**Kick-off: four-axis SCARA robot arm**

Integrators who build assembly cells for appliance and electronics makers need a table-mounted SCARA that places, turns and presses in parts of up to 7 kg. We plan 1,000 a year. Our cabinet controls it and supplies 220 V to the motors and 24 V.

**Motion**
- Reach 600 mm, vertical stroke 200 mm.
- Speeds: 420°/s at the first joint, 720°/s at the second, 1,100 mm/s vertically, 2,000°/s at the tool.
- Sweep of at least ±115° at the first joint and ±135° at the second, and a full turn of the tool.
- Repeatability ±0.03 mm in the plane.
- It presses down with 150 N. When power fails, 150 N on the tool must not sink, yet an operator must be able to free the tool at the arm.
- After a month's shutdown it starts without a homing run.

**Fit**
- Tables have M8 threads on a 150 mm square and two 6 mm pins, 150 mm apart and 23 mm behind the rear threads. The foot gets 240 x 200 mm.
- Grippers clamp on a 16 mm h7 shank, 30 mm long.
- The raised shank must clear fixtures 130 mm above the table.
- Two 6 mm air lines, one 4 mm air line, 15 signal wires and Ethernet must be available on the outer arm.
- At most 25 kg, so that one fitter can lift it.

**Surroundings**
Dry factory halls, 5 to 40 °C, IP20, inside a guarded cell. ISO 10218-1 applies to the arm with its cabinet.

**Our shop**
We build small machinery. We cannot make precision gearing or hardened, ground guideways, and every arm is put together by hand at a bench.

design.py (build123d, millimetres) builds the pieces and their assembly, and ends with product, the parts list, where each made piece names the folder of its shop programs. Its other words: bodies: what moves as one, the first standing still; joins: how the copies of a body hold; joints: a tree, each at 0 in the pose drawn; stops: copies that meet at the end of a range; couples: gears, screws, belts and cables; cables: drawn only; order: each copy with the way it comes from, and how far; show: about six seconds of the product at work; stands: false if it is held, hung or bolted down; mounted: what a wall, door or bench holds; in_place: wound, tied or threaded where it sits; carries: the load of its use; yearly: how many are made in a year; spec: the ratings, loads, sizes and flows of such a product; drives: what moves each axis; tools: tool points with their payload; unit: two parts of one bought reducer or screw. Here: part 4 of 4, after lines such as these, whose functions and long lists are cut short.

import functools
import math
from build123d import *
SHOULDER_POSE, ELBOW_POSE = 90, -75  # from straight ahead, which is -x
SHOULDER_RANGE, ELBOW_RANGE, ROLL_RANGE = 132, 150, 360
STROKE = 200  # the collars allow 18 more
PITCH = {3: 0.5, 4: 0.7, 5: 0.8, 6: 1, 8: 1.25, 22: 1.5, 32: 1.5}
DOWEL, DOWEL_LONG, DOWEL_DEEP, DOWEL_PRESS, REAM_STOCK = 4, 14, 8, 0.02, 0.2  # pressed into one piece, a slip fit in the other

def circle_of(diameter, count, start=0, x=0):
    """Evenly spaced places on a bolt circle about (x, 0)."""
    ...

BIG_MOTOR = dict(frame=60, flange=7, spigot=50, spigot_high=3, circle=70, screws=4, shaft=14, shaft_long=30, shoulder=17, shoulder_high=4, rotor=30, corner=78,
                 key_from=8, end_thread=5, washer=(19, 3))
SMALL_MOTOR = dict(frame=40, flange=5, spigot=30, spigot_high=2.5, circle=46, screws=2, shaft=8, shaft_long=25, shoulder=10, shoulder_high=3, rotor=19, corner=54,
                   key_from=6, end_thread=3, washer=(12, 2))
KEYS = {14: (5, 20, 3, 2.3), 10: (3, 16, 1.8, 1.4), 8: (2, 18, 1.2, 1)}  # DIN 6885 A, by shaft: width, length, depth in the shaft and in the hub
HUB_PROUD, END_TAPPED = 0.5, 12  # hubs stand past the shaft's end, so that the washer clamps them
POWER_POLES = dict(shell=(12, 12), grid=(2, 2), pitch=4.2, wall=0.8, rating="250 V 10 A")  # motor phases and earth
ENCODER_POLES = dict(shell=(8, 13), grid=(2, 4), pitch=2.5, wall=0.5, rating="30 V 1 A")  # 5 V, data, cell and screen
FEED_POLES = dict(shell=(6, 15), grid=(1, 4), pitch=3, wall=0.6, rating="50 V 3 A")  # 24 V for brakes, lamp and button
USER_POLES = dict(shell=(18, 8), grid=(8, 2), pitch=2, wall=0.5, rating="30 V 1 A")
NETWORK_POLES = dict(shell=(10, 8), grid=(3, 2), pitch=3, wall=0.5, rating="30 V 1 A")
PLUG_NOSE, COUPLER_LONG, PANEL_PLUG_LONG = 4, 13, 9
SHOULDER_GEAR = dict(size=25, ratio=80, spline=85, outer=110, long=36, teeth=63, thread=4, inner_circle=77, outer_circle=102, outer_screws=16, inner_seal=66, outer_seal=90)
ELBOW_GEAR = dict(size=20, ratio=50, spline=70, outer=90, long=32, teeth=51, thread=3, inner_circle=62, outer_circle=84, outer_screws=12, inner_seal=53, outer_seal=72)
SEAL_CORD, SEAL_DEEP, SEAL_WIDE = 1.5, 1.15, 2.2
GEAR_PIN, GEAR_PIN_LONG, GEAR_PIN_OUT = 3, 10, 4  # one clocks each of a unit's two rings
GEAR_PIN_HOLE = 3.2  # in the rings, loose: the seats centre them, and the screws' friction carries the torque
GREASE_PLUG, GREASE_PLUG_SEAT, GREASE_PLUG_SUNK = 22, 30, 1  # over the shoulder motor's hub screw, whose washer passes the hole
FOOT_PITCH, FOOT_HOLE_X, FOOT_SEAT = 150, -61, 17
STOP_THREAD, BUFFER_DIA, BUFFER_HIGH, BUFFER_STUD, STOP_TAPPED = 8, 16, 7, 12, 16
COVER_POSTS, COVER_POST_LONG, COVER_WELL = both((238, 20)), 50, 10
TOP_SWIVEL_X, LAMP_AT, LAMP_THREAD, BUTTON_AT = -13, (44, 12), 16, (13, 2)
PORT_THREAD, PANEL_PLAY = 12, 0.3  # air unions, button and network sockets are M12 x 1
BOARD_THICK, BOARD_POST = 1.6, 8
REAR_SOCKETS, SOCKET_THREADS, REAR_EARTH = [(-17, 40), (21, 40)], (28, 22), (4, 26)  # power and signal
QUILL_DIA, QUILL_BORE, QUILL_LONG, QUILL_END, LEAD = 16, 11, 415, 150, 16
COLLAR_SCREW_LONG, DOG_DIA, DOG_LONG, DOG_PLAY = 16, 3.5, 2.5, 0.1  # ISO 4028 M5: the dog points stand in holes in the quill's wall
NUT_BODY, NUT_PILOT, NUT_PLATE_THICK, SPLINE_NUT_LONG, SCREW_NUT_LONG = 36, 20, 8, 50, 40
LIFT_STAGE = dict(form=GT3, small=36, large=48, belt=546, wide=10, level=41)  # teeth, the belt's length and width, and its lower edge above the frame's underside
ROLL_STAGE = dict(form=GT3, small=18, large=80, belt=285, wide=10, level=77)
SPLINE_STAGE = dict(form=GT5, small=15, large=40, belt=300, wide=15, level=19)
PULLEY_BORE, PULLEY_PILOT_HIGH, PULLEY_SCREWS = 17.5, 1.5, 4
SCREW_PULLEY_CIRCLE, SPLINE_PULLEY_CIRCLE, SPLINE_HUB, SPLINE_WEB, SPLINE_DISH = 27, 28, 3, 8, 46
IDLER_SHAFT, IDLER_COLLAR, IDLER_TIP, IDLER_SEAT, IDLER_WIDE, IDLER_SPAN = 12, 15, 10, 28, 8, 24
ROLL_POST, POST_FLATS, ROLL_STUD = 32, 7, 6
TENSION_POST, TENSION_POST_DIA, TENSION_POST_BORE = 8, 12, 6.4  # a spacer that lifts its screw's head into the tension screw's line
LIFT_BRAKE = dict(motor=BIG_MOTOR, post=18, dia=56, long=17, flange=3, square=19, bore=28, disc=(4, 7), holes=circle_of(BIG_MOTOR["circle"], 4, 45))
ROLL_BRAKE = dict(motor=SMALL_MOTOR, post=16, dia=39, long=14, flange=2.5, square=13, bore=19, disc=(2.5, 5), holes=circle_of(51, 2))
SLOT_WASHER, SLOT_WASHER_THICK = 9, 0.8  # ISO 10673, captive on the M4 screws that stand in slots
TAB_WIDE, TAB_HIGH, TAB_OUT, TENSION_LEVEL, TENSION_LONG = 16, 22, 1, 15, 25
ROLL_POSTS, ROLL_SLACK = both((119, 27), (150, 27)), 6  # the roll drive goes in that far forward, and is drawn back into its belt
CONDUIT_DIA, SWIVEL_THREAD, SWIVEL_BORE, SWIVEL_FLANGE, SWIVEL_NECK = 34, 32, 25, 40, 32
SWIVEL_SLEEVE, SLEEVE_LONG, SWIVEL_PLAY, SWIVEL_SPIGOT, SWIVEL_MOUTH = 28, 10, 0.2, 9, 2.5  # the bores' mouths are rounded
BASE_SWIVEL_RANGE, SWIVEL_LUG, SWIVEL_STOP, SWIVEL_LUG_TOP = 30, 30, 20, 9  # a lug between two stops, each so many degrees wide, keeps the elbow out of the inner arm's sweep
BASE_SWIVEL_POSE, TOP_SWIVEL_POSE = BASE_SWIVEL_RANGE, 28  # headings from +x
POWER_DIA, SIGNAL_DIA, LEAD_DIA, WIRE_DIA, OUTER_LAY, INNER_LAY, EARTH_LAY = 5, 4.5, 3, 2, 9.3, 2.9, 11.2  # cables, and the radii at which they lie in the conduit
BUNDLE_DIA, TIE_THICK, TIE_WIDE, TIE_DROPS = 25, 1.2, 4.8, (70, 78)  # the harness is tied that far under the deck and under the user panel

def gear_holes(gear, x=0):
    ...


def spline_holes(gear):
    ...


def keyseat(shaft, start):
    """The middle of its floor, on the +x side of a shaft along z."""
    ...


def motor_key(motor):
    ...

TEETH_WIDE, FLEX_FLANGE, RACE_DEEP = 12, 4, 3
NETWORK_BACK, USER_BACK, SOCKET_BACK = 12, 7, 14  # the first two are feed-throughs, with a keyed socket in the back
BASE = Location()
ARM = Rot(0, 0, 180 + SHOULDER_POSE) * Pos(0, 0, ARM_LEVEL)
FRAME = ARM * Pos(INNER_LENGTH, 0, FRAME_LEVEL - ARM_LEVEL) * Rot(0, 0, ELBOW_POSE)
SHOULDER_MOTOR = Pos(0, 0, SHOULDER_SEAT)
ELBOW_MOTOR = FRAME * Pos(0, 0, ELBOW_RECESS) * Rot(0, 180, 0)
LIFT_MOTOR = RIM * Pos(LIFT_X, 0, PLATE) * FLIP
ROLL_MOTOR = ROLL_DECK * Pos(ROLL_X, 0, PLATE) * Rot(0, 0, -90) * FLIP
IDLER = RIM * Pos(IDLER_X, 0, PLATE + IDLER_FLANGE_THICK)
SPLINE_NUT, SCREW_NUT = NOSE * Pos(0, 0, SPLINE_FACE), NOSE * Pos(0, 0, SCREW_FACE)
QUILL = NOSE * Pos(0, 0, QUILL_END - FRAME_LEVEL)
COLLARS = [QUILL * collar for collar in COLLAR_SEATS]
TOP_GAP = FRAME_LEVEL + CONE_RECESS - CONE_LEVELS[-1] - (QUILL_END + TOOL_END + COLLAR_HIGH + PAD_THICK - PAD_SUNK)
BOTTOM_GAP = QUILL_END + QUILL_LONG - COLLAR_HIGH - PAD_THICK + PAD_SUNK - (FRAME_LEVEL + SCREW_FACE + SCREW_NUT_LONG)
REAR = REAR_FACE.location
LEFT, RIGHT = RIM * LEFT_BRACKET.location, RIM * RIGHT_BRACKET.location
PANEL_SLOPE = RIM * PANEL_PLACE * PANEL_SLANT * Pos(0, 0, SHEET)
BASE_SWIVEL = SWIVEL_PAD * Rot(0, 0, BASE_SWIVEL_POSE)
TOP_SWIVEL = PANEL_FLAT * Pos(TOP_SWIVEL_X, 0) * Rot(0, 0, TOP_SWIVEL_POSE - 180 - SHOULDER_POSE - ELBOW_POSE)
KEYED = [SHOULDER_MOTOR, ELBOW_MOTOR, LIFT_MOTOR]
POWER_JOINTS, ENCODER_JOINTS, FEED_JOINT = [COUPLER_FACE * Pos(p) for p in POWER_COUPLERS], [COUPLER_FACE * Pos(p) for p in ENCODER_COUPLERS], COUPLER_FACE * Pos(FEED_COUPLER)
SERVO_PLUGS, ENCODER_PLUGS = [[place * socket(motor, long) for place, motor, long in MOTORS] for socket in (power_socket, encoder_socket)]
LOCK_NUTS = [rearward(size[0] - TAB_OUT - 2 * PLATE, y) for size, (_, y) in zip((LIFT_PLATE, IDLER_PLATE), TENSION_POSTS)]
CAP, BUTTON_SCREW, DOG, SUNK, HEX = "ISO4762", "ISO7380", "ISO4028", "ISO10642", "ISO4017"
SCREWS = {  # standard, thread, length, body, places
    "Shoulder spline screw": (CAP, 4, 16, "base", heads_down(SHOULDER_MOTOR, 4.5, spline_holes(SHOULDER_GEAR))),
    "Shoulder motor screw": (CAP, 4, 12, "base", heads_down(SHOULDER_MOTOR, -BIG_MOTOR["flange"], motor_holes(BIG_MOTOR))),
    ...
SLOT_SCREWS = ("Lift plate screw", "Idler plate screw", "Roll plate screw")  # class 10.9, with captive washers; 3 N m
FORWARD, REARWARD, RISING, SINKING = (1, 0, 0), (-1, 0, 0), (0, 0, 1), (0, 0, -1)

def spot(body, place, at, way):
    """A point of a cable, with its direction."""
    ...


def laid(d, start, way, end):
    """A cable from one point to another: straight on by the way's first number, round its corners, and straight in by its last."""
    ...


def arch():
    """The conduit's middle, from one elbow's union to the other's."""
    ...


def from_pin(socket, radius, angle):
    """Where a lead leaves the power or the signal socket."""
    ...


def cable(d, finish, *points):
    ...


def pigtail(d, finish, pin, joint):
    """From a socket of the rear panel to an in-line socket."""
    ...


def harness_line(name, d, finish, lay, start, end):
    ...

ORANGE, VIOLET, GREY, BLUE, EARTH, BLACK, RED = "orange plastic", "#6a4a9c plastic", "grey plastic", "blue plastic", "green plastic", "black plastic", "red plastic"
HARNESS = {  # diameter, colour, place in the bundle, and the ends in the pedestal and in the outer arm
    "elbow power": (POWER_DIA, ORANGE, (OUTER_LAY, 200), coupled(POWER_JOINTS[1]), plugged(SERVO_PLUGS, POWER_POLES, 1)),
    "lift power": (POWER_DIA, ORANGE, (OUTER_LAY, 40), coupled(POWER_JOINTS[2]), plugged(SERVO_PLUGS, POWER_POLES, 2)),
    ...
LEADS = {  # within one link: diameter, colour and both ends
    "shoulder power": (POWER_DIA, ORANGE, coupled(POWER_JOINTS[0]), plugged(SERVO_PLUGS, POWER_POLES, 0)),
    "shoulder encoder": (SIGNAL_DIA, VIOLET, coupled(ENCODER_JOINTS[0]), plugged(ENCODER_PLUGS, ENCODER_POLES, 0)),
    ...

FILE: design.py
BASE_WAYS = {
    "elbow power": (23, (-14, -34, 35), (5, -60, 41), (30, -50, 48), 16),
    "lift power": (13, (-8, -17, 17), (5, 7, 11), (35, 7, 23), (78, 3, 45), 8),
    "roll power": (7, (-2, -29, 44), (-27, -26, 43), (-14, 2, 29), (10, 4, 37), 11),
    "elbow encoder": (29, (3, 45, 50), (31, 63, 55), 26),
    "lift encoder": (21, (-1, 48, 26), (14, 62, 26), (43, 60, 32), (69, 35, 45), 12),
    "roll encoder": (36, (4, 57, 38), (19, 62, 38), (62, 40, 48), 21),
    "feed": (37, (7, -16, 7), (59, -11, 7), (72, -8, 29), 3),
    "earth": (3, (15, -61, 17), (8, -46, 37), 5),
    "air 1": (14, (-6, -33, 58), (11, 12, 47), 17),
    "air 2": (11, (73, 21, 90), (51, 36, 100), (34, 51, 106), (40, 62, 57), (79, 13, 61), 8),
    "air 3": (14, (35, 19, 97), (23, 55, 72), (51, 41, 57), (72, 0, 43), 6),
    "user": (10, (6, -59, 94), (16, -38, 70), (31, -23, 65), (67, 5, 55), 5),
    "network": (12, (41, 31, 127), (10, 39, 109), (7, 41, 76), (28, 36, 58), (40, 31, 56), 15),
    "shoulder power": (4, (-49, -12, 21), (-55, 9, 46), 26),
    "shoulder encoder": (30, (-48, 4, 11), (-44, -29, 14), 10),
    "panel earth": (8, (106, -6, 34), (100, 3, 34), (110, 7, 33), 2),
    "pedestal earth": (2, (-1, -55, 33), (-6, -54, 38), (-6, -52, 43), 3),
    "cell 1": (2, (63, 23, 82), (66, 24, 72), (70, 24, 68), 2),
    "cell 2": (3, (66, 27, 78), (68, 27, 66), 5),
    "cell 3": (5, (82, -3, 53), (78, -2, 46), (71, 3, 34), 2),
    "cell 4": (12, (99, -2, 88), (75, 23, 58), 36),
}
ARM_WAYS = {  # from the frame's rim
    "elbow power": (5, 17),
    "lift power": (13, (20, 19, 52), (28, 24, 58), (52, 37, 81), 32),
    "roll power": (10, (-11, -21, 55), (34, -49, 59), 17),
    "elbow encoder": (7, 7),
    "lift encoder": (3, (-4, 1, 45), (36, -2, 84), (66, -4, 95), 15),
    "roll encoder": (10, (-9, -18, 52), (55, -38, 53), 11),
    "feed": (7, (-6, 25, 47), (11, 20, 68), (25, 8, 105), 14),
    "earth": (8, (-28, 18, 67), (-28, 25, 87), 4),
    "air 1": (32, (26, -25, 62), (45, -29, 84), 8),
    "air 2": (14, (14, 9, 60), (37, 8, 85), 7),
    "air 3": (22, (14, 23, 54), (51, 27, 90), 9),
    "user": (10, (6, -6, 55), (42, -7, 90), (100, -4, 121), 5),
    "network": (17, (12, -16, 59), (32, -22, 75), (42, -23, 82), 7),
    "lift brake": (14, (18, 32, 49), (26, 38, 8), (40, 35, -14), 5),
    "roll brake": (4, (23, 11, 109), (85, 27, 86), (97, 21, 59), 9),
    "lamp": (6, 7),
    "button": (5, (43, 8, 130), 5),
}

# The arms and the collars can pinch: the robot works inside a guard, whose door is in the stop circuit.
# The controller keeps the quill out of the zone behind the pedestal where the conduit and the supply cables stand: x over 60 and y within 150 to either side.
# Rails, all but the cell's from the controller cabinet, whose two-channel stop cuts the four drivers and, by a relay's contact, the brakes' output:
#   motor phases, 220 V class, by the power socket: shoulder and elbow 2.8 A (9 A peak), lift 1.6 A (5 A), roll 1.1 A (3.5 A); one driver and one orange 4 x 0.5 mm2 cable each
#   24 V, 1 A, by the power socket and the grey cable to the arm board: lift brake 0.3 A and roll brake 0.2 A, together from one output or the release button; lamp 0.02 A, from its output
#   the release button's 24 V comes from a battery in the cabinet, past the stop relay's contact; relays closed at rest short the lift and roll motors' windings when their drivers are off
#   5 V, 0.6 A, and serial data, by the signal socket: one violet cable to each of the four encoders
#   3.6 V, 0.2 mA, from the lithium cell on the battery board: four leads to the encoders' pins at the signal socket
#   protective earth, from the power socket: a wire each to the pedestal, the rear panel and the outer arm's left bracket, and a core in each motor cable
#   the user's 15 lines, network and three air lines run from the rear panel to the user panel
# The power socket has a contact for each conductor: 16 motor cores, 4 cores of the 24 V cable and 3 earth wires.
# The harness is built on the bench, in its conduit and both elbows. Each line ends in a plug that passes the elbows' holes, or goes into a push-in union.
# Its lines are robot cable and polyurethane tube for 360 degrees of twist a metre. The elbows grip only the conduit: from tie to tie, 1.4 m, each line lies loose and greased,
# and both swivels together twist it by 260 degrees at most, or 190 a metre.
# The earth wire is unbroken: its contact snaps into the power socket, and its lug goes on the bracket's stud.
# The mains fuse, and each driver's and each rail's current limit, are in the cabinet. The inner arm holds no wire, and is earthed only through the two gears' bearings
CABLES = [
    cable(CONDUIT_DIA, BLACK, *arch()),
    *[pigtail(POWER_DIA, ORANGE, from_pin(0, 7.5, angle), joint) for angle, joint in zip((288, 72, 216, 144), POWER_JOINTS)],
    pigtail(SIGNAL_DIA, GREY, from_pin(0, 7.5, 0), FEED_JOINT),
    *[pigtail(SIGNAL_DIA, VIOLET, from_pin(1, 6.5, angle), joint) for angle, joint in zip((225, 135, 315, 45), ENCODER_JOINTS)],
    *[harness_line(name, *line) for name, line in HARNESS.items()],
    *[cable(d, finish, *laid(d, start, (BASE_WAYS | ARM_WAYS)[name], end)) for name, (d, finish, start, end) in LEADS.items()],
]


# ================================================================ product
def made(name, material, finish):
    return {name: {"folder": name.lower().replace(" ", "_"), "material": material, "finish": finish}}


def bought(what, finish, grams, material="steel", threads=()):
    return {"bought": what, "finish": finish, "material": material, "grams": grams, "threads": list(threads)}


def thread(male, d, z0, z1, at=(0, 0), pitch=None):
    return {"male": male, "d": d, "pitch": pitch or PITCH[d], "from": [*at, z0], "to": [*at, z1]}


def strain_wave(joint, gear, grams):
    what = f"strain wave reducer, hat type, size {gear['size']}, {gear['ratio']}:1, with Oldham coupling, crossed roller bearing, lip seal and {GEAR_PIN_HOLE} mm pin holes"
    return {f"{joint} circular spline": bought(what, "steel", grams[0], threads=[thread(False, gear["thread"], 0, TEETH_WIDE, at) for at in spline_holes(gear)]),
            f"{joint} flexspline": bought(what, "steel", grams[1], threads=[thread(False, gear["thread"], gear["long"], TEETH_WIDE, at) for at in gear_holes(gear)]),
            f"{joint} wave generator": bought(what, "blackened steel", grams[2]),
            **{f"{joint} {where} O-ring": {"bought": f"ORING {gear[where + '_seal']}x{SEAL_CORD}", "material": "rubber NBR"} for where in ("inner", "outer")}}


def servo(name, motor, rating, grams):
    what, end = f"AC servo motor 220 V {rating}, 6000 rpm, {motor['frame']} frame, with shaft seal, thermal protector and 17-bit absolute encoder", motor["shaft_long"]
    return {f"{name} motor stator": bought(what, "dark grey paint", grams[0], "aluminium"), f"{name} motor encoder": bought(what, "black plastic", grams[2], "PBT-GF30"),
            f"{name} motor rotor": bought(what, "steel", grams[1], threads=[thread(False, motor["end_thread"], end, end - END_TAPPED)])}


def standoff(long, stud, grams):
    return bought(f"hexagon standoff M4 x {long}", "zinc steel", grams, threads=[thread(False, 4, long, long - 10), thread(True, 4, 0, -stud)] if stud else [thread(False, 4, long, 0)])


def slot_screw(name):
    standard, d, long, _, _ = SCREWS[name]
    head = "hexagon bolt" if standard == HEX else "socket cap screw"
    return bought(f"{head} M{d} x {long}, class 10.9, with captive washer, ISO 10644", "blackened steel", 2, threads=[thread(True, d, 0, SLOT_WASHER_THICK - long)])


def panel_part(what, finish, grams, d, deep, material="brass"):
    return bought(what, finish, grams, material, [thread(True, d, 0, -deep, pitch=PITCH.get(d, 1))])


def nut_for(d, high, grams):
    return bought(f"panel nut M{d} x {PITCH.get(d, 1)}", "nickel", grams, "brass", [thread(False, d, 0, -high, pitch=PITCH.get(d, 1))])


def pulley(stage, which, bore, grams):
    return bought(f"flanged timing pulley {stage['form']['pitch']}GT, {stage[which]} teeth, for a {stage['wide']} mm belt, {bore}", "aluminium", grams, "aluminium")


def connector(what, poles, finish, grams, material="PA6 V0"):
    return bought(f"keyed latching {what} {poles['rating']}, {math.prod(poles['grid'])} poles at {poles['pitch']} mm", finish, grams, material)


def brake_parts(name, rating, grams):
    what = f"spring-applied brake 24 V {rating}, with square hub"
    return {name: bought(what, "zinc steel", grams[0]), f"{name} disc": bought(what, "dark grey plastic", grams[1]), f"{name} hub": bought(what, "steel", grams[2])}


def key_for(shaft):
    wide, long = KEYS[shaft][:2]
    return bought(f"parallel key DIN 6885 A {wide}x{wide}x{long}", "steel", round(wide * wide * long / 135, 1))


def copies(name, *numbers):
    return [f"{name}-{k}" for k in numbers or (range(1, len(SCREWS[name][4]) + 1) if name in SCREWS else (1,))]


def ones(*names):
    return [f"{name}-1" for name in names]


def body(name, *members):
    return [*members, *[c for screw_name, row in SCREWS.items() if row[3] == name for c in copies(screw_name)]]


def axis_of(place):
    return [round(v, 2) for v in place.position]


def hinge(name, on_body, moves, place, **more):
    return {"name": name, "type": "hinge", "on": on_body, "moves": moves, "at": axis_of(place), "axis": [0, 0, 1], **more}


def put(what, place=None, way=1, travel=40):
    """A step that brings copies in along a place's z."""
    return {"put": what, "from": spot("", place, (0, 0, 0), (0, 0, way))[2], "travel": travel} if place else {"put": what}


def above(what, travel=60):
    return put(what, BASE, 1, travel)


def below(what, travel=60):
    return put(what, BASE, -1, travel)


def driven(name, *numbers):
    """Screws go in along their own axes."""
    return put(copies(name, *numbers), SCREWS[name][4][numbers[0] - 1 if numbers else 0], 1, SCREWS[name][2] + 5)


def plugs(*numbers):
    return [put(copies(name, k), places[k - 1], -1, PLUG_NOSE + 1) for k in numbers for name, places in (("Servo plug", SERVO_PLUGS), ("Encoder plug", ENCODER_PLUGS))]


def motor_with_key(name, k, key):
    return {"group": f"motor {key}", "steps": [put([f"{name} motor {part}-{k}" for part in ("stator", "rotor", "encoder")]), put(copies("Motor key", key), KEYED[key - 1] * motor_key(BIG_MOTOR), 1, 10)]}


def joint_unit(joint, k, *last):
    """Reducer, flange and motor, built on the bench. The wave generator goes in at the flexspline's open end; the motor's shaft then slides into it."""
    place = KEYED[k - 1]
    return [motor_with_key("Arm", k, k), {"group": f"{joint} flange", "steps": [put(ones(f"{joint} flange")), put(copies("Gear pin", 2 * k - 1), place)]}, {"group": f"{joint} unit", "steps": [
        put(ones(f"{joint} circular spline", f"{joint} flexspline")), put(ones(f"{joint} wave generator"), place, -1), put(ones(f"{joint} inner O-ring"), place, -1), put([f"@{joint} flange"], place, -1),
        driven(f"{joint} spline screw"), put(copies("Motor O-ring", k), place, -1), put([f"@motor {k}"], place, -1), driven(f"{joint} motor screw"), put(copies("Hub washer", k), place),
        driven(f"{joint} hub screw"), put(ones(f"{joint} outer O-ring"), place), *last]}]


def looped_on(name):
    return {"put": ones(name), "in_place": "threaded"}


def ties(*numbers):
    return {"put": copies("Cable tie", *numbers), "in_place": "tied"}


LINE_PLUGS, LINE_SOCKETS = [[*copies(f"Harness {half}", 1, 2, 3, 4), *copies(f"Feedback {half}", 1, 2, 3, 4), f"Brake feed {half}-1"] for half in ("plug", "socket")]
SCREW_SPLINE = f"ball screw spline {QUILL_DIA} mm, lead {LEAD}, with rotary nuts"
ELBOW_FITTING = "swivel conduit elbow 90 degrees, size 29, M32 x 1.5, smooth bore"
SHORT_FITTING = f"short swivel conduit elbow 90 degrees, size 29, smooth bore, with bushed flange and stops at +-{BASE_SWIVEL_RANGE} degrees"
LAMP_UNIT = "green LED dome lamp 24 V 0.5 W, M16"

product = {
    "name": "Four-axis SCARA robot, 7 kg, 600 mm",
    "yearly": 1000,
    "pieces": {
        **made("Pedestal", "aluminium A356", "white paint"), **made("Inner arm", "aluminium A356", "white paint"), **made("Outer frame", "aluminium A356", "#10579f paint"),
        **made("Top cover", "PC-ABS V0", "white plastic"), **made("Nose cone", "aluminium 6061-T6", "aluminium"), **made("Nut plate", "aluminium 6061-T6", "aluminium"),
        **made("Shoulder flange", "aluminium 6061-T6", "aluminium"), **made("Elbow flange", "aluminium 6061-T6", "aluminium"),
        **made("Hub washer", "steel C45", "blackened steel"), **made("Stop collar", "steel C45", "nickel"), **made("Collar pad", "rubber NBR", "black rubber"),
        **made("Idler housing", "aluminium 6061-T6", "aluminium"), **made("Idler shaft", "alloy steel 42CrMo4", "steel"), **made("Bearing cap", "steel DC01", "zinc steel"),
        **made("Bearing spacer", "aluminium 6061-T6", "aluminium"),
        **made("Roll washer", "steel C45", "blackened steel"), **made("Idler washer", "steel C45", "blackened steel"),
        **made("Harness anchor", "steel DC01", "zinc steel"), **made("Arm anchor", "steel DC01", "zinc steel"),
        **made("Lift plate", "mild steel S235", "zinc steel"), **made("Idler plate", "mild steel S235", "zinc steel"), **made("Roll plate", "mild steel S235", "zinc steel"),
        **made("Left bracket", "steel DC01", "zinc steel"), **made("Right bracket", "steel DC01", "zinc steel"), **made("Floor plate", "aluminium 5052-H32", "aluminium"),
        **made("User panel", "steel DC01", "light grey paint"), **made("Rear panel", "steel DC01", "light grey paint"), **made("Battery door", "steel DC01", "light grey paint"),
        **made("Shoulder lid", "aluminium 5052-H32", "white paint"), **made("Arm lid", "aluminium 5052-H32", "aluminium"), **made("Elbow lid", "aluminium 5052-H32", "aluminium"),
        **made("Belly plate", "aluminium 5052-H32", "aluminium"), **made("Arm board", "FR4", "green plastic"), **made("Battery board", "FR4", "green plastic"),
        **strain_wave("Shoulder", SHOULDER_GEAR, (450, 620, 190)), **strain_wave("Elbow", ELBOW_GEAR, (260, 350, 120)),
        **servo("Arm", BIG_MOTOR, "400 W 1.27 N m", (780, 340, 70)), **servo("Lift", BIG_MOTOR, "200 W 0.64 N m", (520, 220, 70)), **servo("Roll", SMALL_MOTOR, "100 W 0.32 N m", (300, 85, 40)),
        "Servo plug": connector("servo motor plug", POWER_POLES, "black plastic", 5, "PBT-GF30"), "Encoder plug": connector("angled signal plug", ENCODER_POLES, VIOLET, 3, "PBT-GF30"),
        "Motor O-ring": {"bought": f"ORING {BIG_MOTOR['spigot']}x{SEAL_CORD}", "material": "rubber NBR"},
        "Motor key": key_for(BIG_MOTOR["shaft"]), "Roll key": key_for(SMALL_MOTOR["shaft"]), "Pulley key": key_for(IDLER_TIP), "Pinion key": key_for(IDLER_TIP),
        "Quill": bought(SCREW_SPLINE, "polished steel", 335),
        "Screw nut": bought(SCREW_SPLINE, "steel", 195, threads=[thread(False, 3, 0, 10, at) for at in circle_of(SCREW_PULLEY_CIRCLE, PULLEY_SCREWS, 45)]),
        "Spline nut": bought(SCREW_SPLINE, "steel", 210, threads=[thread(False, 4, 0, 10, at) for at in circle_of(SPLINE_PULLEY_CIRCLE, PULLEY_SCREWS, 45)]),
        "Screw nut ring": bought(SCREW_SPLINE, "steel", 150), "Spline nut ring": bought(SCREW_SPLINE, "steel", 150),
        **brake_parts("Brake", "7 W, 0.6 N m", (200, 8, 18)), **brake_parts("Roll brake", "5 W, 0.32 N m", (90, 3, 6)),
        "Lift pulley": pulley(LIFT_STAGE, "small", "bore 14 with keyway", 27), "Screw pulley": pulley(LIFT_STAGE, "large", "with pilot and four holes", 42),
        "Roll pinion": pulley(ROLL_STAGE, "small", "bore 8 with keyway", 6), "Idler pulley": pulley(ROLL_STAGE, "large", "bore 10 with keyway and neck", 93),
        "Idler pinion": pulley(SPLINE_STAGE, "small", "bore 10 with keyway and neck", 15), "Spline pulley": pulley(SPLINE_STAGE, "large", "with pilot and four holes", 80),
        **{name: bought(f"toothed belt {stage['belt']}-{stage['form']['pitch']}GT-{stage['wide']}, glass cord", "black rubber", round(stage["belt"] * stage["wide"] * stage["form"]["pitch"] / 1200), "rubber CR")
           for name, stage in (("Lift belt", LIFT_STAGE), ("Roll belt", ROLL_STAGE), ("Spline belt", SPLINE_STAGE))},
        "Bearing inner ring": {"bought": "BEARING 6001"}, "Bearing outer ring": {"bought": "BEARING 6001"},
        "Gear pin": {"bought": f"ISO2338 {GEAR_PIN}x{GEAR_PIN_LONG}"}, "Roll brake post": standoff(ROLL_BRAKE["post"], ROLL_STUD, 5),
        "Grease plug": bought(f"screw plug DIN 908 M{GREASE_PLUG} x {PITCH[GREASE_PLUG]}, with NBR seal", "zinc steel", 46, threads=[thread(True, GREASE_PLUG, 0, -12)]),
        "Cable tie": bought(f"cable tie {TIE_WIDE} x 160", "black plastic", 1, "PA6"),
        **{f"{name} {half}": connector(f"in-line {half}", poles, finish, 2) for half in ("plug", "socket")
           for name, poles, finish in (("Harness", POWER_POLES, "white plastic"), ("Feedback", ENCODER_POLES, VIOLET), ("Brake feed", FEED_POLES, GREY))},
        "User plug": connector("plug", USER_POLES, "black plastic", 2, "PBT-GF30"), "Network plug": connector("Ethernet plug", NETWORK_POLES, "black plastic", 2, "PBT-GF30"),
        "Brake post": standoff(LIFT_BRAKE["post"], 0, 4), "Roll post": standoff(ROLL_POST, ROLL_STUD, 9), "Cover post": standoff(COVER_POST_LONG, NUT_PLATE_THICK, 16),
        "Tension post": bought(f"round steel spacer {TENSION_POST_DIA} x {TENSION_POST_BORE} x {TENSION_POST}", "zinc steel", 5),
        "Stop buffer": bought(f"urethane-faced stop bolt M{STOP_THREAD}, class 12.9, head {BUFFER_DIA} x {BUFFER_HIGH}", "dark grey plastic", 11, threads=[thread(True, STOP_THREAD, 0, -BUFFER_STUD)]),
        "Dowel": {"bought": f"ISO2338 {DOWEL}x{DOWEL_LONG}"}, "Bracket nut": {"bought": "CLINCH M4"}, "Door nut": {"bought": "CLINCH M3"}, "Board standoff": {"bought": f"STANDOFF M3x{BOARD_POST}"},
        "Earth stud": {"bought": "STUD M4x10"}, "Earth nut": {"bought": "ISO4032 M4"}, "Earth lug": bought("ring terminal M4 for 1.5 mm2, angled", "nickel", 0.7, "copper"),
        "Lock nut": {"bought": "ISO4032 M4"}, "Jack nut": {"bought": "ISO4032 M3"}, "Jack post": bought("D-sub jack post M3", "nickel", 1, "brass", [thread(True, 3, 0, -7), thread(False, 3, 5, 1)]),
        "Lamp holder": panel_part(LAMP_UNIT, "chrome", 18, LAMP_THREAD, 12), "Lamp dome": bought(LAMP_UNIT, "#5cc428 plastic", 3, "PC"), "Lamp nut": nut_for(LAMP_THREAD, 3, 2),
        "Brake release button": panel_part("push button 24 V 2 A, M12", "stainless steel", 10, PORT_THREAD, 12),
        "Large air union": panel_part("bulkhead push-in union for 6 mm tube, M12", "nickel", 12, PORT_THREAD, 11),
        "Small air union": panel_part("bulkhead push-in union for 4 mm tube, M12", "nickel", 12, PORT_THREAD, 11),
        "Network socket": panel_part("Ethernet feed-through panel socket M12, D-coded", "nickel", 14, PORT_THREAD, 12),
        "User socket": bought("D-sub feed-through socket, 15 pins, shell E", "nickel", 8),
        "Power socket": panel_part("keyed circular socket 250 V 13 A, 23 pins, M28", "black plastic", 48, SOCKET_THREADS[0], SOCKET_BACK, "PA6-GF30"),
        "Signal socket": panel_part("keyed circular socket 30 V 2 A, 24 pins, M22", "black plastic", 30, SOCKET_THREADS[1], SOCKET_BACK, "PA6-GF30"),
        "Power socket nut": nut_for(SOCKET_THREADS[0], 3, 7), "Signal socket nut": nut_for(SOCKET_THREADS[1], 3, 5), "Port nut": nut_for(PORT_THREAD, 3, 1.4),
        "Swivel nut": bought(f"weld nut M{SWIVEL_THREAD} x {PITCH[SWIVEL_THREAD]}, unplated", "light grey paint", 13, "mild steel S235", [thread(False, SWIVEL_THREAD, 0, -5)]),
        "Swivel foot": panel_part(ELBOW_FITTING, "black plastic", 14, SWIVEL_THREAD, SWIVEL_SPIGOT, "PA6"), "Conduit elbow": bought(ELBOW_FITTING, "black plastic", 55, "PA6"),
        "Base swivel foot": bought(SHORT_FITTING, "black plastic", 10, "PA6"), "Base conduit elbow": bought(SHORT_FITTING, "black plastic", 55, "PA6"),
        **{name: {"bought": f"{standard} M{d}x{long}"} for name, (standard, d, long, _, _) in SCREWS.items()},
        **{name: slot_screw(name) for name in SLOT_SCREWS},
        "Collar screw": bought(f"dog point set screw ISO 4028 M5 x {COLLAR_SCREW_LONG}, 45H", "nickel", 2, threads=[thread(True, 5, 0, DOG_LONG - COLLAR_SCREW_LONG)]),
    },
    "bodies": {
        "base": ["Pedestal-1"],
        "shoulder rotor": body("shoulder rotor", *ones("Arm motor rotor", "Motor key", "Hub washer", "Shoulder wave generator")),
        "inner arm": body("inner arm", *ones("Inner arm", "Shoulder flexspline", "Shoulder outer O-ring", "Shoulder lid", "Arm lid", "Elbow lid", "Elbow flexspline", "Elbow outer O-ring", "Grease plug"),
                          *copies("Stop buffer", 3, 4), *copies("Gear pin", 2, 4)),
        "outer arm": body("outer arm", *ones("Outer frame", "Elbow flange", "Elbow circular spline", "Elbow inner O-ring", "Belly plate", "Nose cone", "Nut plate", "Spline nut ring", "Screw nut ring",
                                             "Lift plate", "Lift motor stator", "Lift motor encoder", "Brake", "Lift belt", "Idler plate", "Idler housing", "Bearing cap", "Bearing spacer", "Spline belt", "Roll plate",
                                             "Roll motor stator", "Roll motor encoder", "Roll belt", "Left bracket", "Right bracket", "Arm board", "Top cover", "User panel", "Lamp holder", "Lamp dome",
                                             "Lamp nut", "Brake release button", "Swivel nut", "Swivel foot", "Roll brake", "Arm anchor"),
                          *[f"{name}-2" for name in ("Arm motor stator", "Arm motor encoder", "Motor O-ring", "Earth stud", "Earth lug", "Earth nut", "Small air union", "Network socket", "User socket",
                                                     "User plug", "Network plug")],
                          "Dowel-4", "Gear pin-3",
                          *[c for name in ("Dowel", "Bearing outer ring", "Tension post", "Lock nut", "Cover post", "Roll brake post") for c in copies(name, 1, 2)],
                          *[c for name in ("Brake post", "Roll post", "Board standoff") for c in copies(name, 1, 2, 3, 4)],
                          *copies("Servo plug", 2, 3, 4), *copies("Encoder plug", 2, 3, 4), *copies("Bracket nut", *range(1, 9)), *copies("Port nut", *range(5, 10)),
                          *[c for name in ("Large air union", "Jack post", "Jack nut", "Cable tie") for c in copies(name, 3, 4)]),
        "elbow rotor": body("elbow rotor", "Arm motor rotor-2", "Motor key-2", "Hub washer-2", "Elbow wave generator-1"),
        "lift rotor": body("lift rotor", *ones("Lift motor rotor", "Lift pulley", "Brake hub", "Brake disc"), "Motor key-3", "Hub washer-3"),
        "screw nut": body("screw nut", *ones("Screw nut", "Screw pulley")),
        "roll rotor": body("roll rotor", *ones("Roll motor rotor", "Roll key", "Roll pinion", "Roll brake hub", "Roll brake disc", "Roll washer")),
        "idler": body("idler", *ones("Idler shaft", "Idler pulley", "Idler pinion", "Pulley key", "Pinion key"), *copies("Bearing inner ring", 1, 2), *copies("Idler washer", 1, 2)),
        "spline nut": body("spline nut", *ones("Spline nut", "Spline pulley")),
        "quill": body("quill", "Quill-1", *copies("Stop collar", 1, 2), *copies("Collar pad", 1, 2)),
        "base swivel": ["Base conduit elbow-1"],
        "top swivel": ["Conduit elbow-1"],
    },
    "joins": [
        *[[f"Collar pad-{k}", f"Stop collar-{k}", "glue"] for k in (1, 2)],
        *[[f"Dowel-{k}", "Pedestal-1" if k == 3 else "Outer frame-1", "press"] for k in (1, 2, 3, 4)],
        *[[f"Gear pin-{k}", f"{piece}-1", "press"] for k, piece in enumerate(("Shoulder flange", "Inner arm", "Elbow flange", "Inner arm"), 1)],
        *[[f"Cable tie-{k}", "Harness anchor-1" if k < 3 else "Arm anchor-1", "tie"] for k in (1, 2, 3, 4)],
        *[[f"Bearing inner ring-{k}", "Idler shaft-1", "press"] for k in (1, 2)],
        ["Swivel nut-1", "User panel-1", "weld"],  # projection welded, before the paint
        # Self-clinching nuts, standoffs and studs: the sheet flows into a groove that is not drawn
        *[[f"Bracket nut-{k}", "Left bracket-1" if k % 2 else "Right bracket-1", "press"] for k in range(1, 9)],
        *[[f"Door nut-{k}", "Rear panel-1", "press"] for k in (1, 2)],
        *[[f"Board standoff-{k}", "Left bracket-1" if k < 5 else "Battery door-1", "press"] for k in range(1, 7)],
        ["Earth stud-1", "Rear panel-1", "press"], ["Earth stud-2", "Left bracket-1", "press"],
        # The plugs latch in their sockets and come off by hand
        *[[f"{plug} plug-{k}", f"{name} motor {part}-{n}", "press"] for plug, part in (("Servo", "stator"), ("Encoder", "encoder"))
          for k, (name, n) in enumerate((("Arm", 1), ("Arm", 2), ("Lift", 1), ("Roll", 1)), 1)],
        *[[plug, socket, "press"] for plug, socket in zip(LINE_PLUGS, LINE_SOCKETS)],
        *[[f"{name} plug-{k}", f"{name} socket-{k}", "press"] for name in ("User", "Network") for k in (1, 2)],
    ],

    "joints": [
        hinge("shoulder", "base", "inner arm", ARM, range=[-SHOULDER_RANGE - SHOULDER_POSE, SHOULDER_RANGE - SHOULDER_POSE]),
        hinge("elbow", "inner arm", "outer arm", FRAME, range=[-ELBOW_RANGE - ELBOW_POSE, ELBOW_RANGE - ELBOW_POSE]),
        hinge("roll", "outer arm", "spline nut", SPLINE_NUT, range=[-ROLL_RANGE, ROLL_RANGE]),
        {**hinge("lift", "spline nut", "quill", SPLINE_NUT, range=[-BOTTOM_GAP, TOP_GAP]), "type": "slide"},  # from stop to stop
        hinge("shoulder rotor", "base", "shoulder rotor", SHOULDER_MOTOR), hinge("elbow rotor", "outer arm", "elbow rotor", ELBOW_MOTOR),
        hinge("screw nut", "outer arm", "screw nut", SCREW_NUT), hinge("lift rotor", "outer arm", "lift rotor", LIFT_MOTOR),
        hinge("idler", "outer arm", "idler", IDLER), hinge("roll rotor", "outer arm", "roll rotor", ROLL_MOTOR),
        hinge("base swivel", "base", "base swivel", BASE_SWIVEL, range=[-BASE_SWIVEL_RANGE - BASE_SWIVEL_POSE, BASE_SWIVEL_RANGE - BASE_SWIVEL_POSE], slack=True),
        hinge("top swivel", "outer arm", "top swivel", TOP_SWIVEL, range=[-200, 160], slack=True),
    ],
    "stops": [{"joint": "lift", "at": -BOTTOM_GAP, "between": ["Collar pad-2", "Screw nut-1"]}, {"joint": "lift", "at": TOP_GAP, "between": ["Collar pad-1", "Nose cone-1"]},
              *[{"joint": "base swivel", "at": side * BASE_SWIVEL_RANGE - BASE_SWIVEL_POSE, "between": ones("Base conduit elbow", "Base swivel foot")} for side in (1, -1)]],
    "couples": [
        {"follows": "shoulder rotor", "drive": "shoulder", "ratio": -SHOULDER_GEAR["ratio"], "between": ones("Shoulder wave generator", "Shoulder flexspline"), "unit": True},
        {"follows": "elbow rotor", "drive": "elbow", "ratio": ELBOW_GEAR["ratio"], "between": ones("Elbow wave generator", "Elbow flexspline"), "unit": True},
        # The screw nut also turns with the roll, one to one, so that the quill keeps its height
        {"follows": "screw nut", "drive": "lift", "ratio": -360 / LEAD, "between": ones("Screw nut", "Quill"), "unit": True},
        {"follows": "lift rotor", "drive": "screw nut", "between": ones("Lift pulley", "Screw pulley"), "belt": "Lift belt-1"},
        {"follows": "idler", "drive": "roll", "between": ones("Idler pinion", "Spline pulley"), "belt": "Spline belt-1"},
        {"follows": "roll rotor", "drive": "idler", "between": ones("Roll pinion", "Idler pulley"), "belt": "Roll belt-1"},
    ],
    "drives": [  # motor torque x ratio x efficiency; the reducers' own limits cap the shoulder and the elbow
        {"joint": "shoulder", "by": ["Arm motor stator-1", "Arm motor rotor-1"], "rated": 70, "peak": 137, "speed": 420, "brake": False},
        {"joint": "elbow", "by": ["Arm motor stator-2", "Arm motor rotor-2"], "rated": 33, "peak": 73, "speed": 720, "brake": False},
        {"joint": "lift", "by": ones("Lift motor stator", "Lift motor rotor"), "rated": 300, "peak": 900, "speed": 1100, "brake": True, "with": "roll"},
        {"joint": "roll", "by": ones("Roll motor stator", "Roll motor rotor"), "rated": 3.6, "peak": 10.8, "speed": 2000, "brake": True},
    ],
    "tools": [{"on": "Quill-1", "at": axis_of(QUILL), "payload_kg": 7}],
    "cables": CABLES,
    "order": [
        *joint_unit("Shoulder", 1, *plugs(1)), *joint_unit("Elbow", 2), motor_with_key("Lift", 1, 3),
        {"group": "lift drive", "steps": [
            put(ones("Lift plate")), above(["@motor 3"]), below(copies("Brake post", 1, 2, 3, 4)), driven("Lift motor screw"), below(ones("Lift pulley"))]},
        # The screw nut only lies in its seat here; it is screwed down once the quill has centred it.
        {"group": "screw nut unit", "steps": [put(ones("Nut plate")), above(ones("Screw nut ring", "Screw nut")), below(ones("Screw pulley")), driven("Screw pulley screw")]},
        {"group": "lift train", "steps": [
            put(["@lift drive"]), looped_on("Lift belt"), below(ones("Brake hub")), below(["Hub washer-3"]), driven("Lift hub screw"), below(ones("Brake", "Brake disc")), driven("Brake screw"),
            above(["@screw nut unit"])]},
        {"group": "idler spindle", "steps": [
            put(ones("Idler shaft")), above(["Bearing inner ring-1", "Bearing outer ring-1"]), below(ones("Bearing spacer")), below(["Bearing inner ring-2", "Bearing outer ring-2"])]},
        {"group": "roll motor unit", "steps": [
            put(ones("Roll motor stator", "Roll motor rotor", "Roll motor encoder")), put(ones("Roll key"), ROLL_MOTOR * motor_key(SMALL_MOTOR), 1, 10), below(ones("Roll plate")), driven("Roll motor screw"),
            below(copies("Roll brake post", 1, 2)), below(ones("Roll pinion")), looped_on("Roll belt"), below(ones("Roll brake hub")), below(ones("Roll washer")), driven("Roll hub screw"),
            below(ones("Roll brake", "Roll brake disc")), driven("Roll brake screw")]},
        {"group": "roll drive", "steps": [
            put(ones("Idler plate")), above(ones("Idler housing")), above(["@idler spindle"], 80), above(ones("Bearing cap")), driven("Idler housing screw"),
            put(ones("Pulley key", "Pinion key"), IDLER * keyseat(IDLER_TIP, 0), 1, 5), below(ones("Idler pinion")), below(["Idler washer-2"]), driven("Idler pinion screw"),
            above(copies("Roll post", 1, 2, 3, 4))]},
        {"group": "left bracket", "steps": [
            put(ones("Left bracket")), below(copies("Bracket nut", 1, 3, 5), 10), put(["Bracket nut-7"], PANEL_SLOPE, -1, 10), put(copies("Board standoff", 1, 2, 3, 4), LEFT, -1, 15), put(["Earth stud-2"], LEFT, -1, 15),
            put(["Earth lug-2"], LEFT), put(["Earth nut-2"], LEFT), put(ones("Arm board"), LEFT), driven("Arm board screw")]},
        {"group": "right bracket", "steps": [put(ones("Right bracket")), below(copies("Bracket nut", 2, 4, 6), 10), put(["Bracket nut-8"], PANEL_SLOPE, -1, 10)]},
        {"group": "user panel", "steps": [
            put(ones("User panel")), below(ones("Swivel nut")), put([*copies("Large air union", 3, 4), "Small air union-2", "Network socket-2", "User socket-2", "Brake release button-1"], PANEL_SLOPE),
            put(copies("Jack post", 3, 4), PANEL_SLOPE), put(copies("Port nut", *range(5, 10)) + copies("Jack nut", 3, 4), PANEL_SLOPE, -1), above(ones("Lamp holder", "Lamp dome")), below(ones("Lamp nut")),
            below(ones("Arm anchor")), driven("Arm anchor screw"), put(["User plug-2", "Network plug-2"], PANEL_SLOPE, -1)]},
        *[{"group": f"tensioner {k}", "steps": [put([f"Tension screw-{k}"]), put([f"Lock nut-{k}"], LOCK_NUTS[k - 1], -1, TENSION_LONG)]} for k in (1, 2)],
        {"group": "outer arm", "steps": [
            put(ones("Outer frame")), below(["Dowel-4"]), below(["@Elbow unit"], 130), driven("Elbow flange screw"), driven("Elbow stop screw"), above(copies("Dowel", 1, 2)),
            above(ones("Spline nut ring", "Spline nut"), 100), driven("Spline nut screw"), above(ones("Spline pulley")), driven("Spline pulley screw"),
            above(ones("Spline belt")),  # dropped over its pulley while the tub is open
            above(["@lift train"], 130), driven("Nut plate screw"),
            # The nuts come on transfer sleeves, which the quill pushes out, so that their balls stay in
            below(ones("Quill"), 450), driven("Screw nut screw"),  # stroked through both nuts before these are tightened
            above(["Tension post-1"]), driven("Tension post screw", 1), put(["@tensioner 1"], LOCK_NUTS[0], 1, TENSION_LONG), driven("Lift plate screw"),
            {"put": ["@roll drive"], "path": [[round(ROLL_SLACK * v, 3) for v in spot("", FRAME, (0, 0, 0), FORWARD)[2]], [0, 0, 300]]},
            above(["Tension post-2"]), driven("Tension post screw", 2), put(["@tensioner 2"], LOCK_NUTS[1], 1, TENSION_LONG), driven("Idler plate screw"),
            above(ones("Idler pulley")), above(["Idler washer-1"]), driven("Idler pulley screw"), above(["@roll motor unit"]), driven("Roll plate screw"),
            below(ones("Nose cone"), 120), driven("Cone screw"), below(ones("Belly plate")), driven("Belly screw"), above(copies("Cover post", 1, 2))]},
        {"group": "rear panel", "steps": [
            put(ones("Rear panel")), put(copies("Door nut", 1, 2), REAR, -1), put(ones("Earth stud"), REAR),
            put([*copies("Large air union", 1, 2), *ones("Small air union", "Network socket", "User socket", "Power socket", "Signal socket")], REAR), put(copies("Jack post", 1, 2), REAR),
            put([*copies("Port nut", 1, 2, 3, 4), *copies("Jack nut", 1, 2), *ones("Power socket nut", "Signal socket nut", "Earth lug")], REAR, -1), put(ones("Earth nut"), REAR, -1),
            put(ones("User plug", "Network plug"), REAR, -1)]},
        {"group": "battery", "steps": [put(ones("Battery door")), put(copies("Board standoff", 5, 6), REAR), put(ones("Battery board"), REAR, -1), driven("Battery board screw")]},
        *[{"group": f"collar {k}", "steps": [put([f"Stop collar-{k}"]), put([f"Collar pad-{k}"], COLLARS[k - 1], -1)]} for k in (1, 2)],
        {"group": "inner arm", "steps": [put(ones("Inner arm")), below(ones("Arm lid")), driven("Arm lid screw"), driven("Shoulder stop screw"), above(copies("Stop buffer", 3, 4)),
                                         below(["Gear pin-2"]), above(["Gear pin-4", "Grease plug-1"])]},
        put(ones("Pedestal")), below(["Earth lug-3"], 160), driven("Earth screw"), driven("Blanking screw"), below(ones("Harness anchor"), 170), driven("Base anchor screw"), above(["Dowel-3"]),
        above(["@Shoulder unit"], 130), driven("Shoulder flange screw"), above(copies("Stop buffer", 1, 2)),
        above(["@inner arm"]), driven("Shoulder output screw"), above(ones("Shoulder lid")), driven("Shoulder lid screw"),
        above(["@outer arm"], 100), driven("Elbow output screw"), below(ones("Elbow lid")), driven("Elbow lid screw"),
        above(["@left bracket", "@right bracket"], 130), driven("Bracket screw"),
        # The harness comes with both elbows on it. Its plugs go one by one through the hole of the loose user panel and are plugged in; then the panel is screwed down and the harness tied.
        *plugs(2, 3, 4), above(["@user panel"], 100), driven("Panel screw"), ties(3, 4),
        # The cover's window passes along the conduit and over the elbow, whose foot then turns into its nut on its own swivel.
        above(ones("Top cover"), 300), driven("Cover screw"), driven("Roof screw", 1, 2), driven("Roof screw", 3, 4), above(ones("Swivel foot", "Conduit elbow")),
        below(["@collar 1"]), above(["@collar 2"]), *[driven("Collar screw", k) for k in (1, 2, 3, 4)],
        # The other plugs go through the deck's hole in the same way. They and the shoulder motor's are drawn out of the window and meet the rear panel's leads there; then the loops are laid under the motor.
        above(ones("Base swivel foot", "Base conduit elbow")), driven("Swivel screw"), ties(1, 2), {"put": LINE_PLUGS, "in_place": "threaded"},
        put(LINE_SOCKETS, REAR, 1, PLUG_NOSE + 1), put(["@rear panel"], REAR), driven("Rear screw"), put(["@battery"], REAR), driven("Door screw"),
        below(ones("Floor plate")), driven("Floor screw"),
    ],
    "show": [
        {"move": {"lift": -130}, "seconds": 0.7}, {"move": {"lift": 0}, "seconds": 0.6},
        {"move": {"shoulder": -145, "elbow": 130, "roll": 180, "base swivel": -2 * BASE_SWIVEL_RANGE, "top swivel": -60}, "seconds": 1.7},
        {"light": True, "move": {"lift": -130}, "seconds": 0.7}, {"move": {"roll": 360}, "seconds": 0.5}, {"move": {"lift": 0}, "seconds": 0.6},
        {"move": {"shoulder": 0, "elbow": 0, "roll": 0, "base swivel": 0, "top swivel": 0}, "seconds": 1.7},
    ],
    "stands": False,
    "mounted": ["Pedestal-1"],
    "carries": [{"on": ["Quill-1"], "newtons": 150}],
    "spec": {"grams": 17500,
             "volts": 220, "watts": 1100, "ip": 20, "mates": [["Pedestal-1", f"holes {FOOT_PITCH}"]],
             "work": [{"drive": "lift", "by": "motor", "out": "lift", "travel": STROKE, "newtons": 150, "rated": 300}]},
}
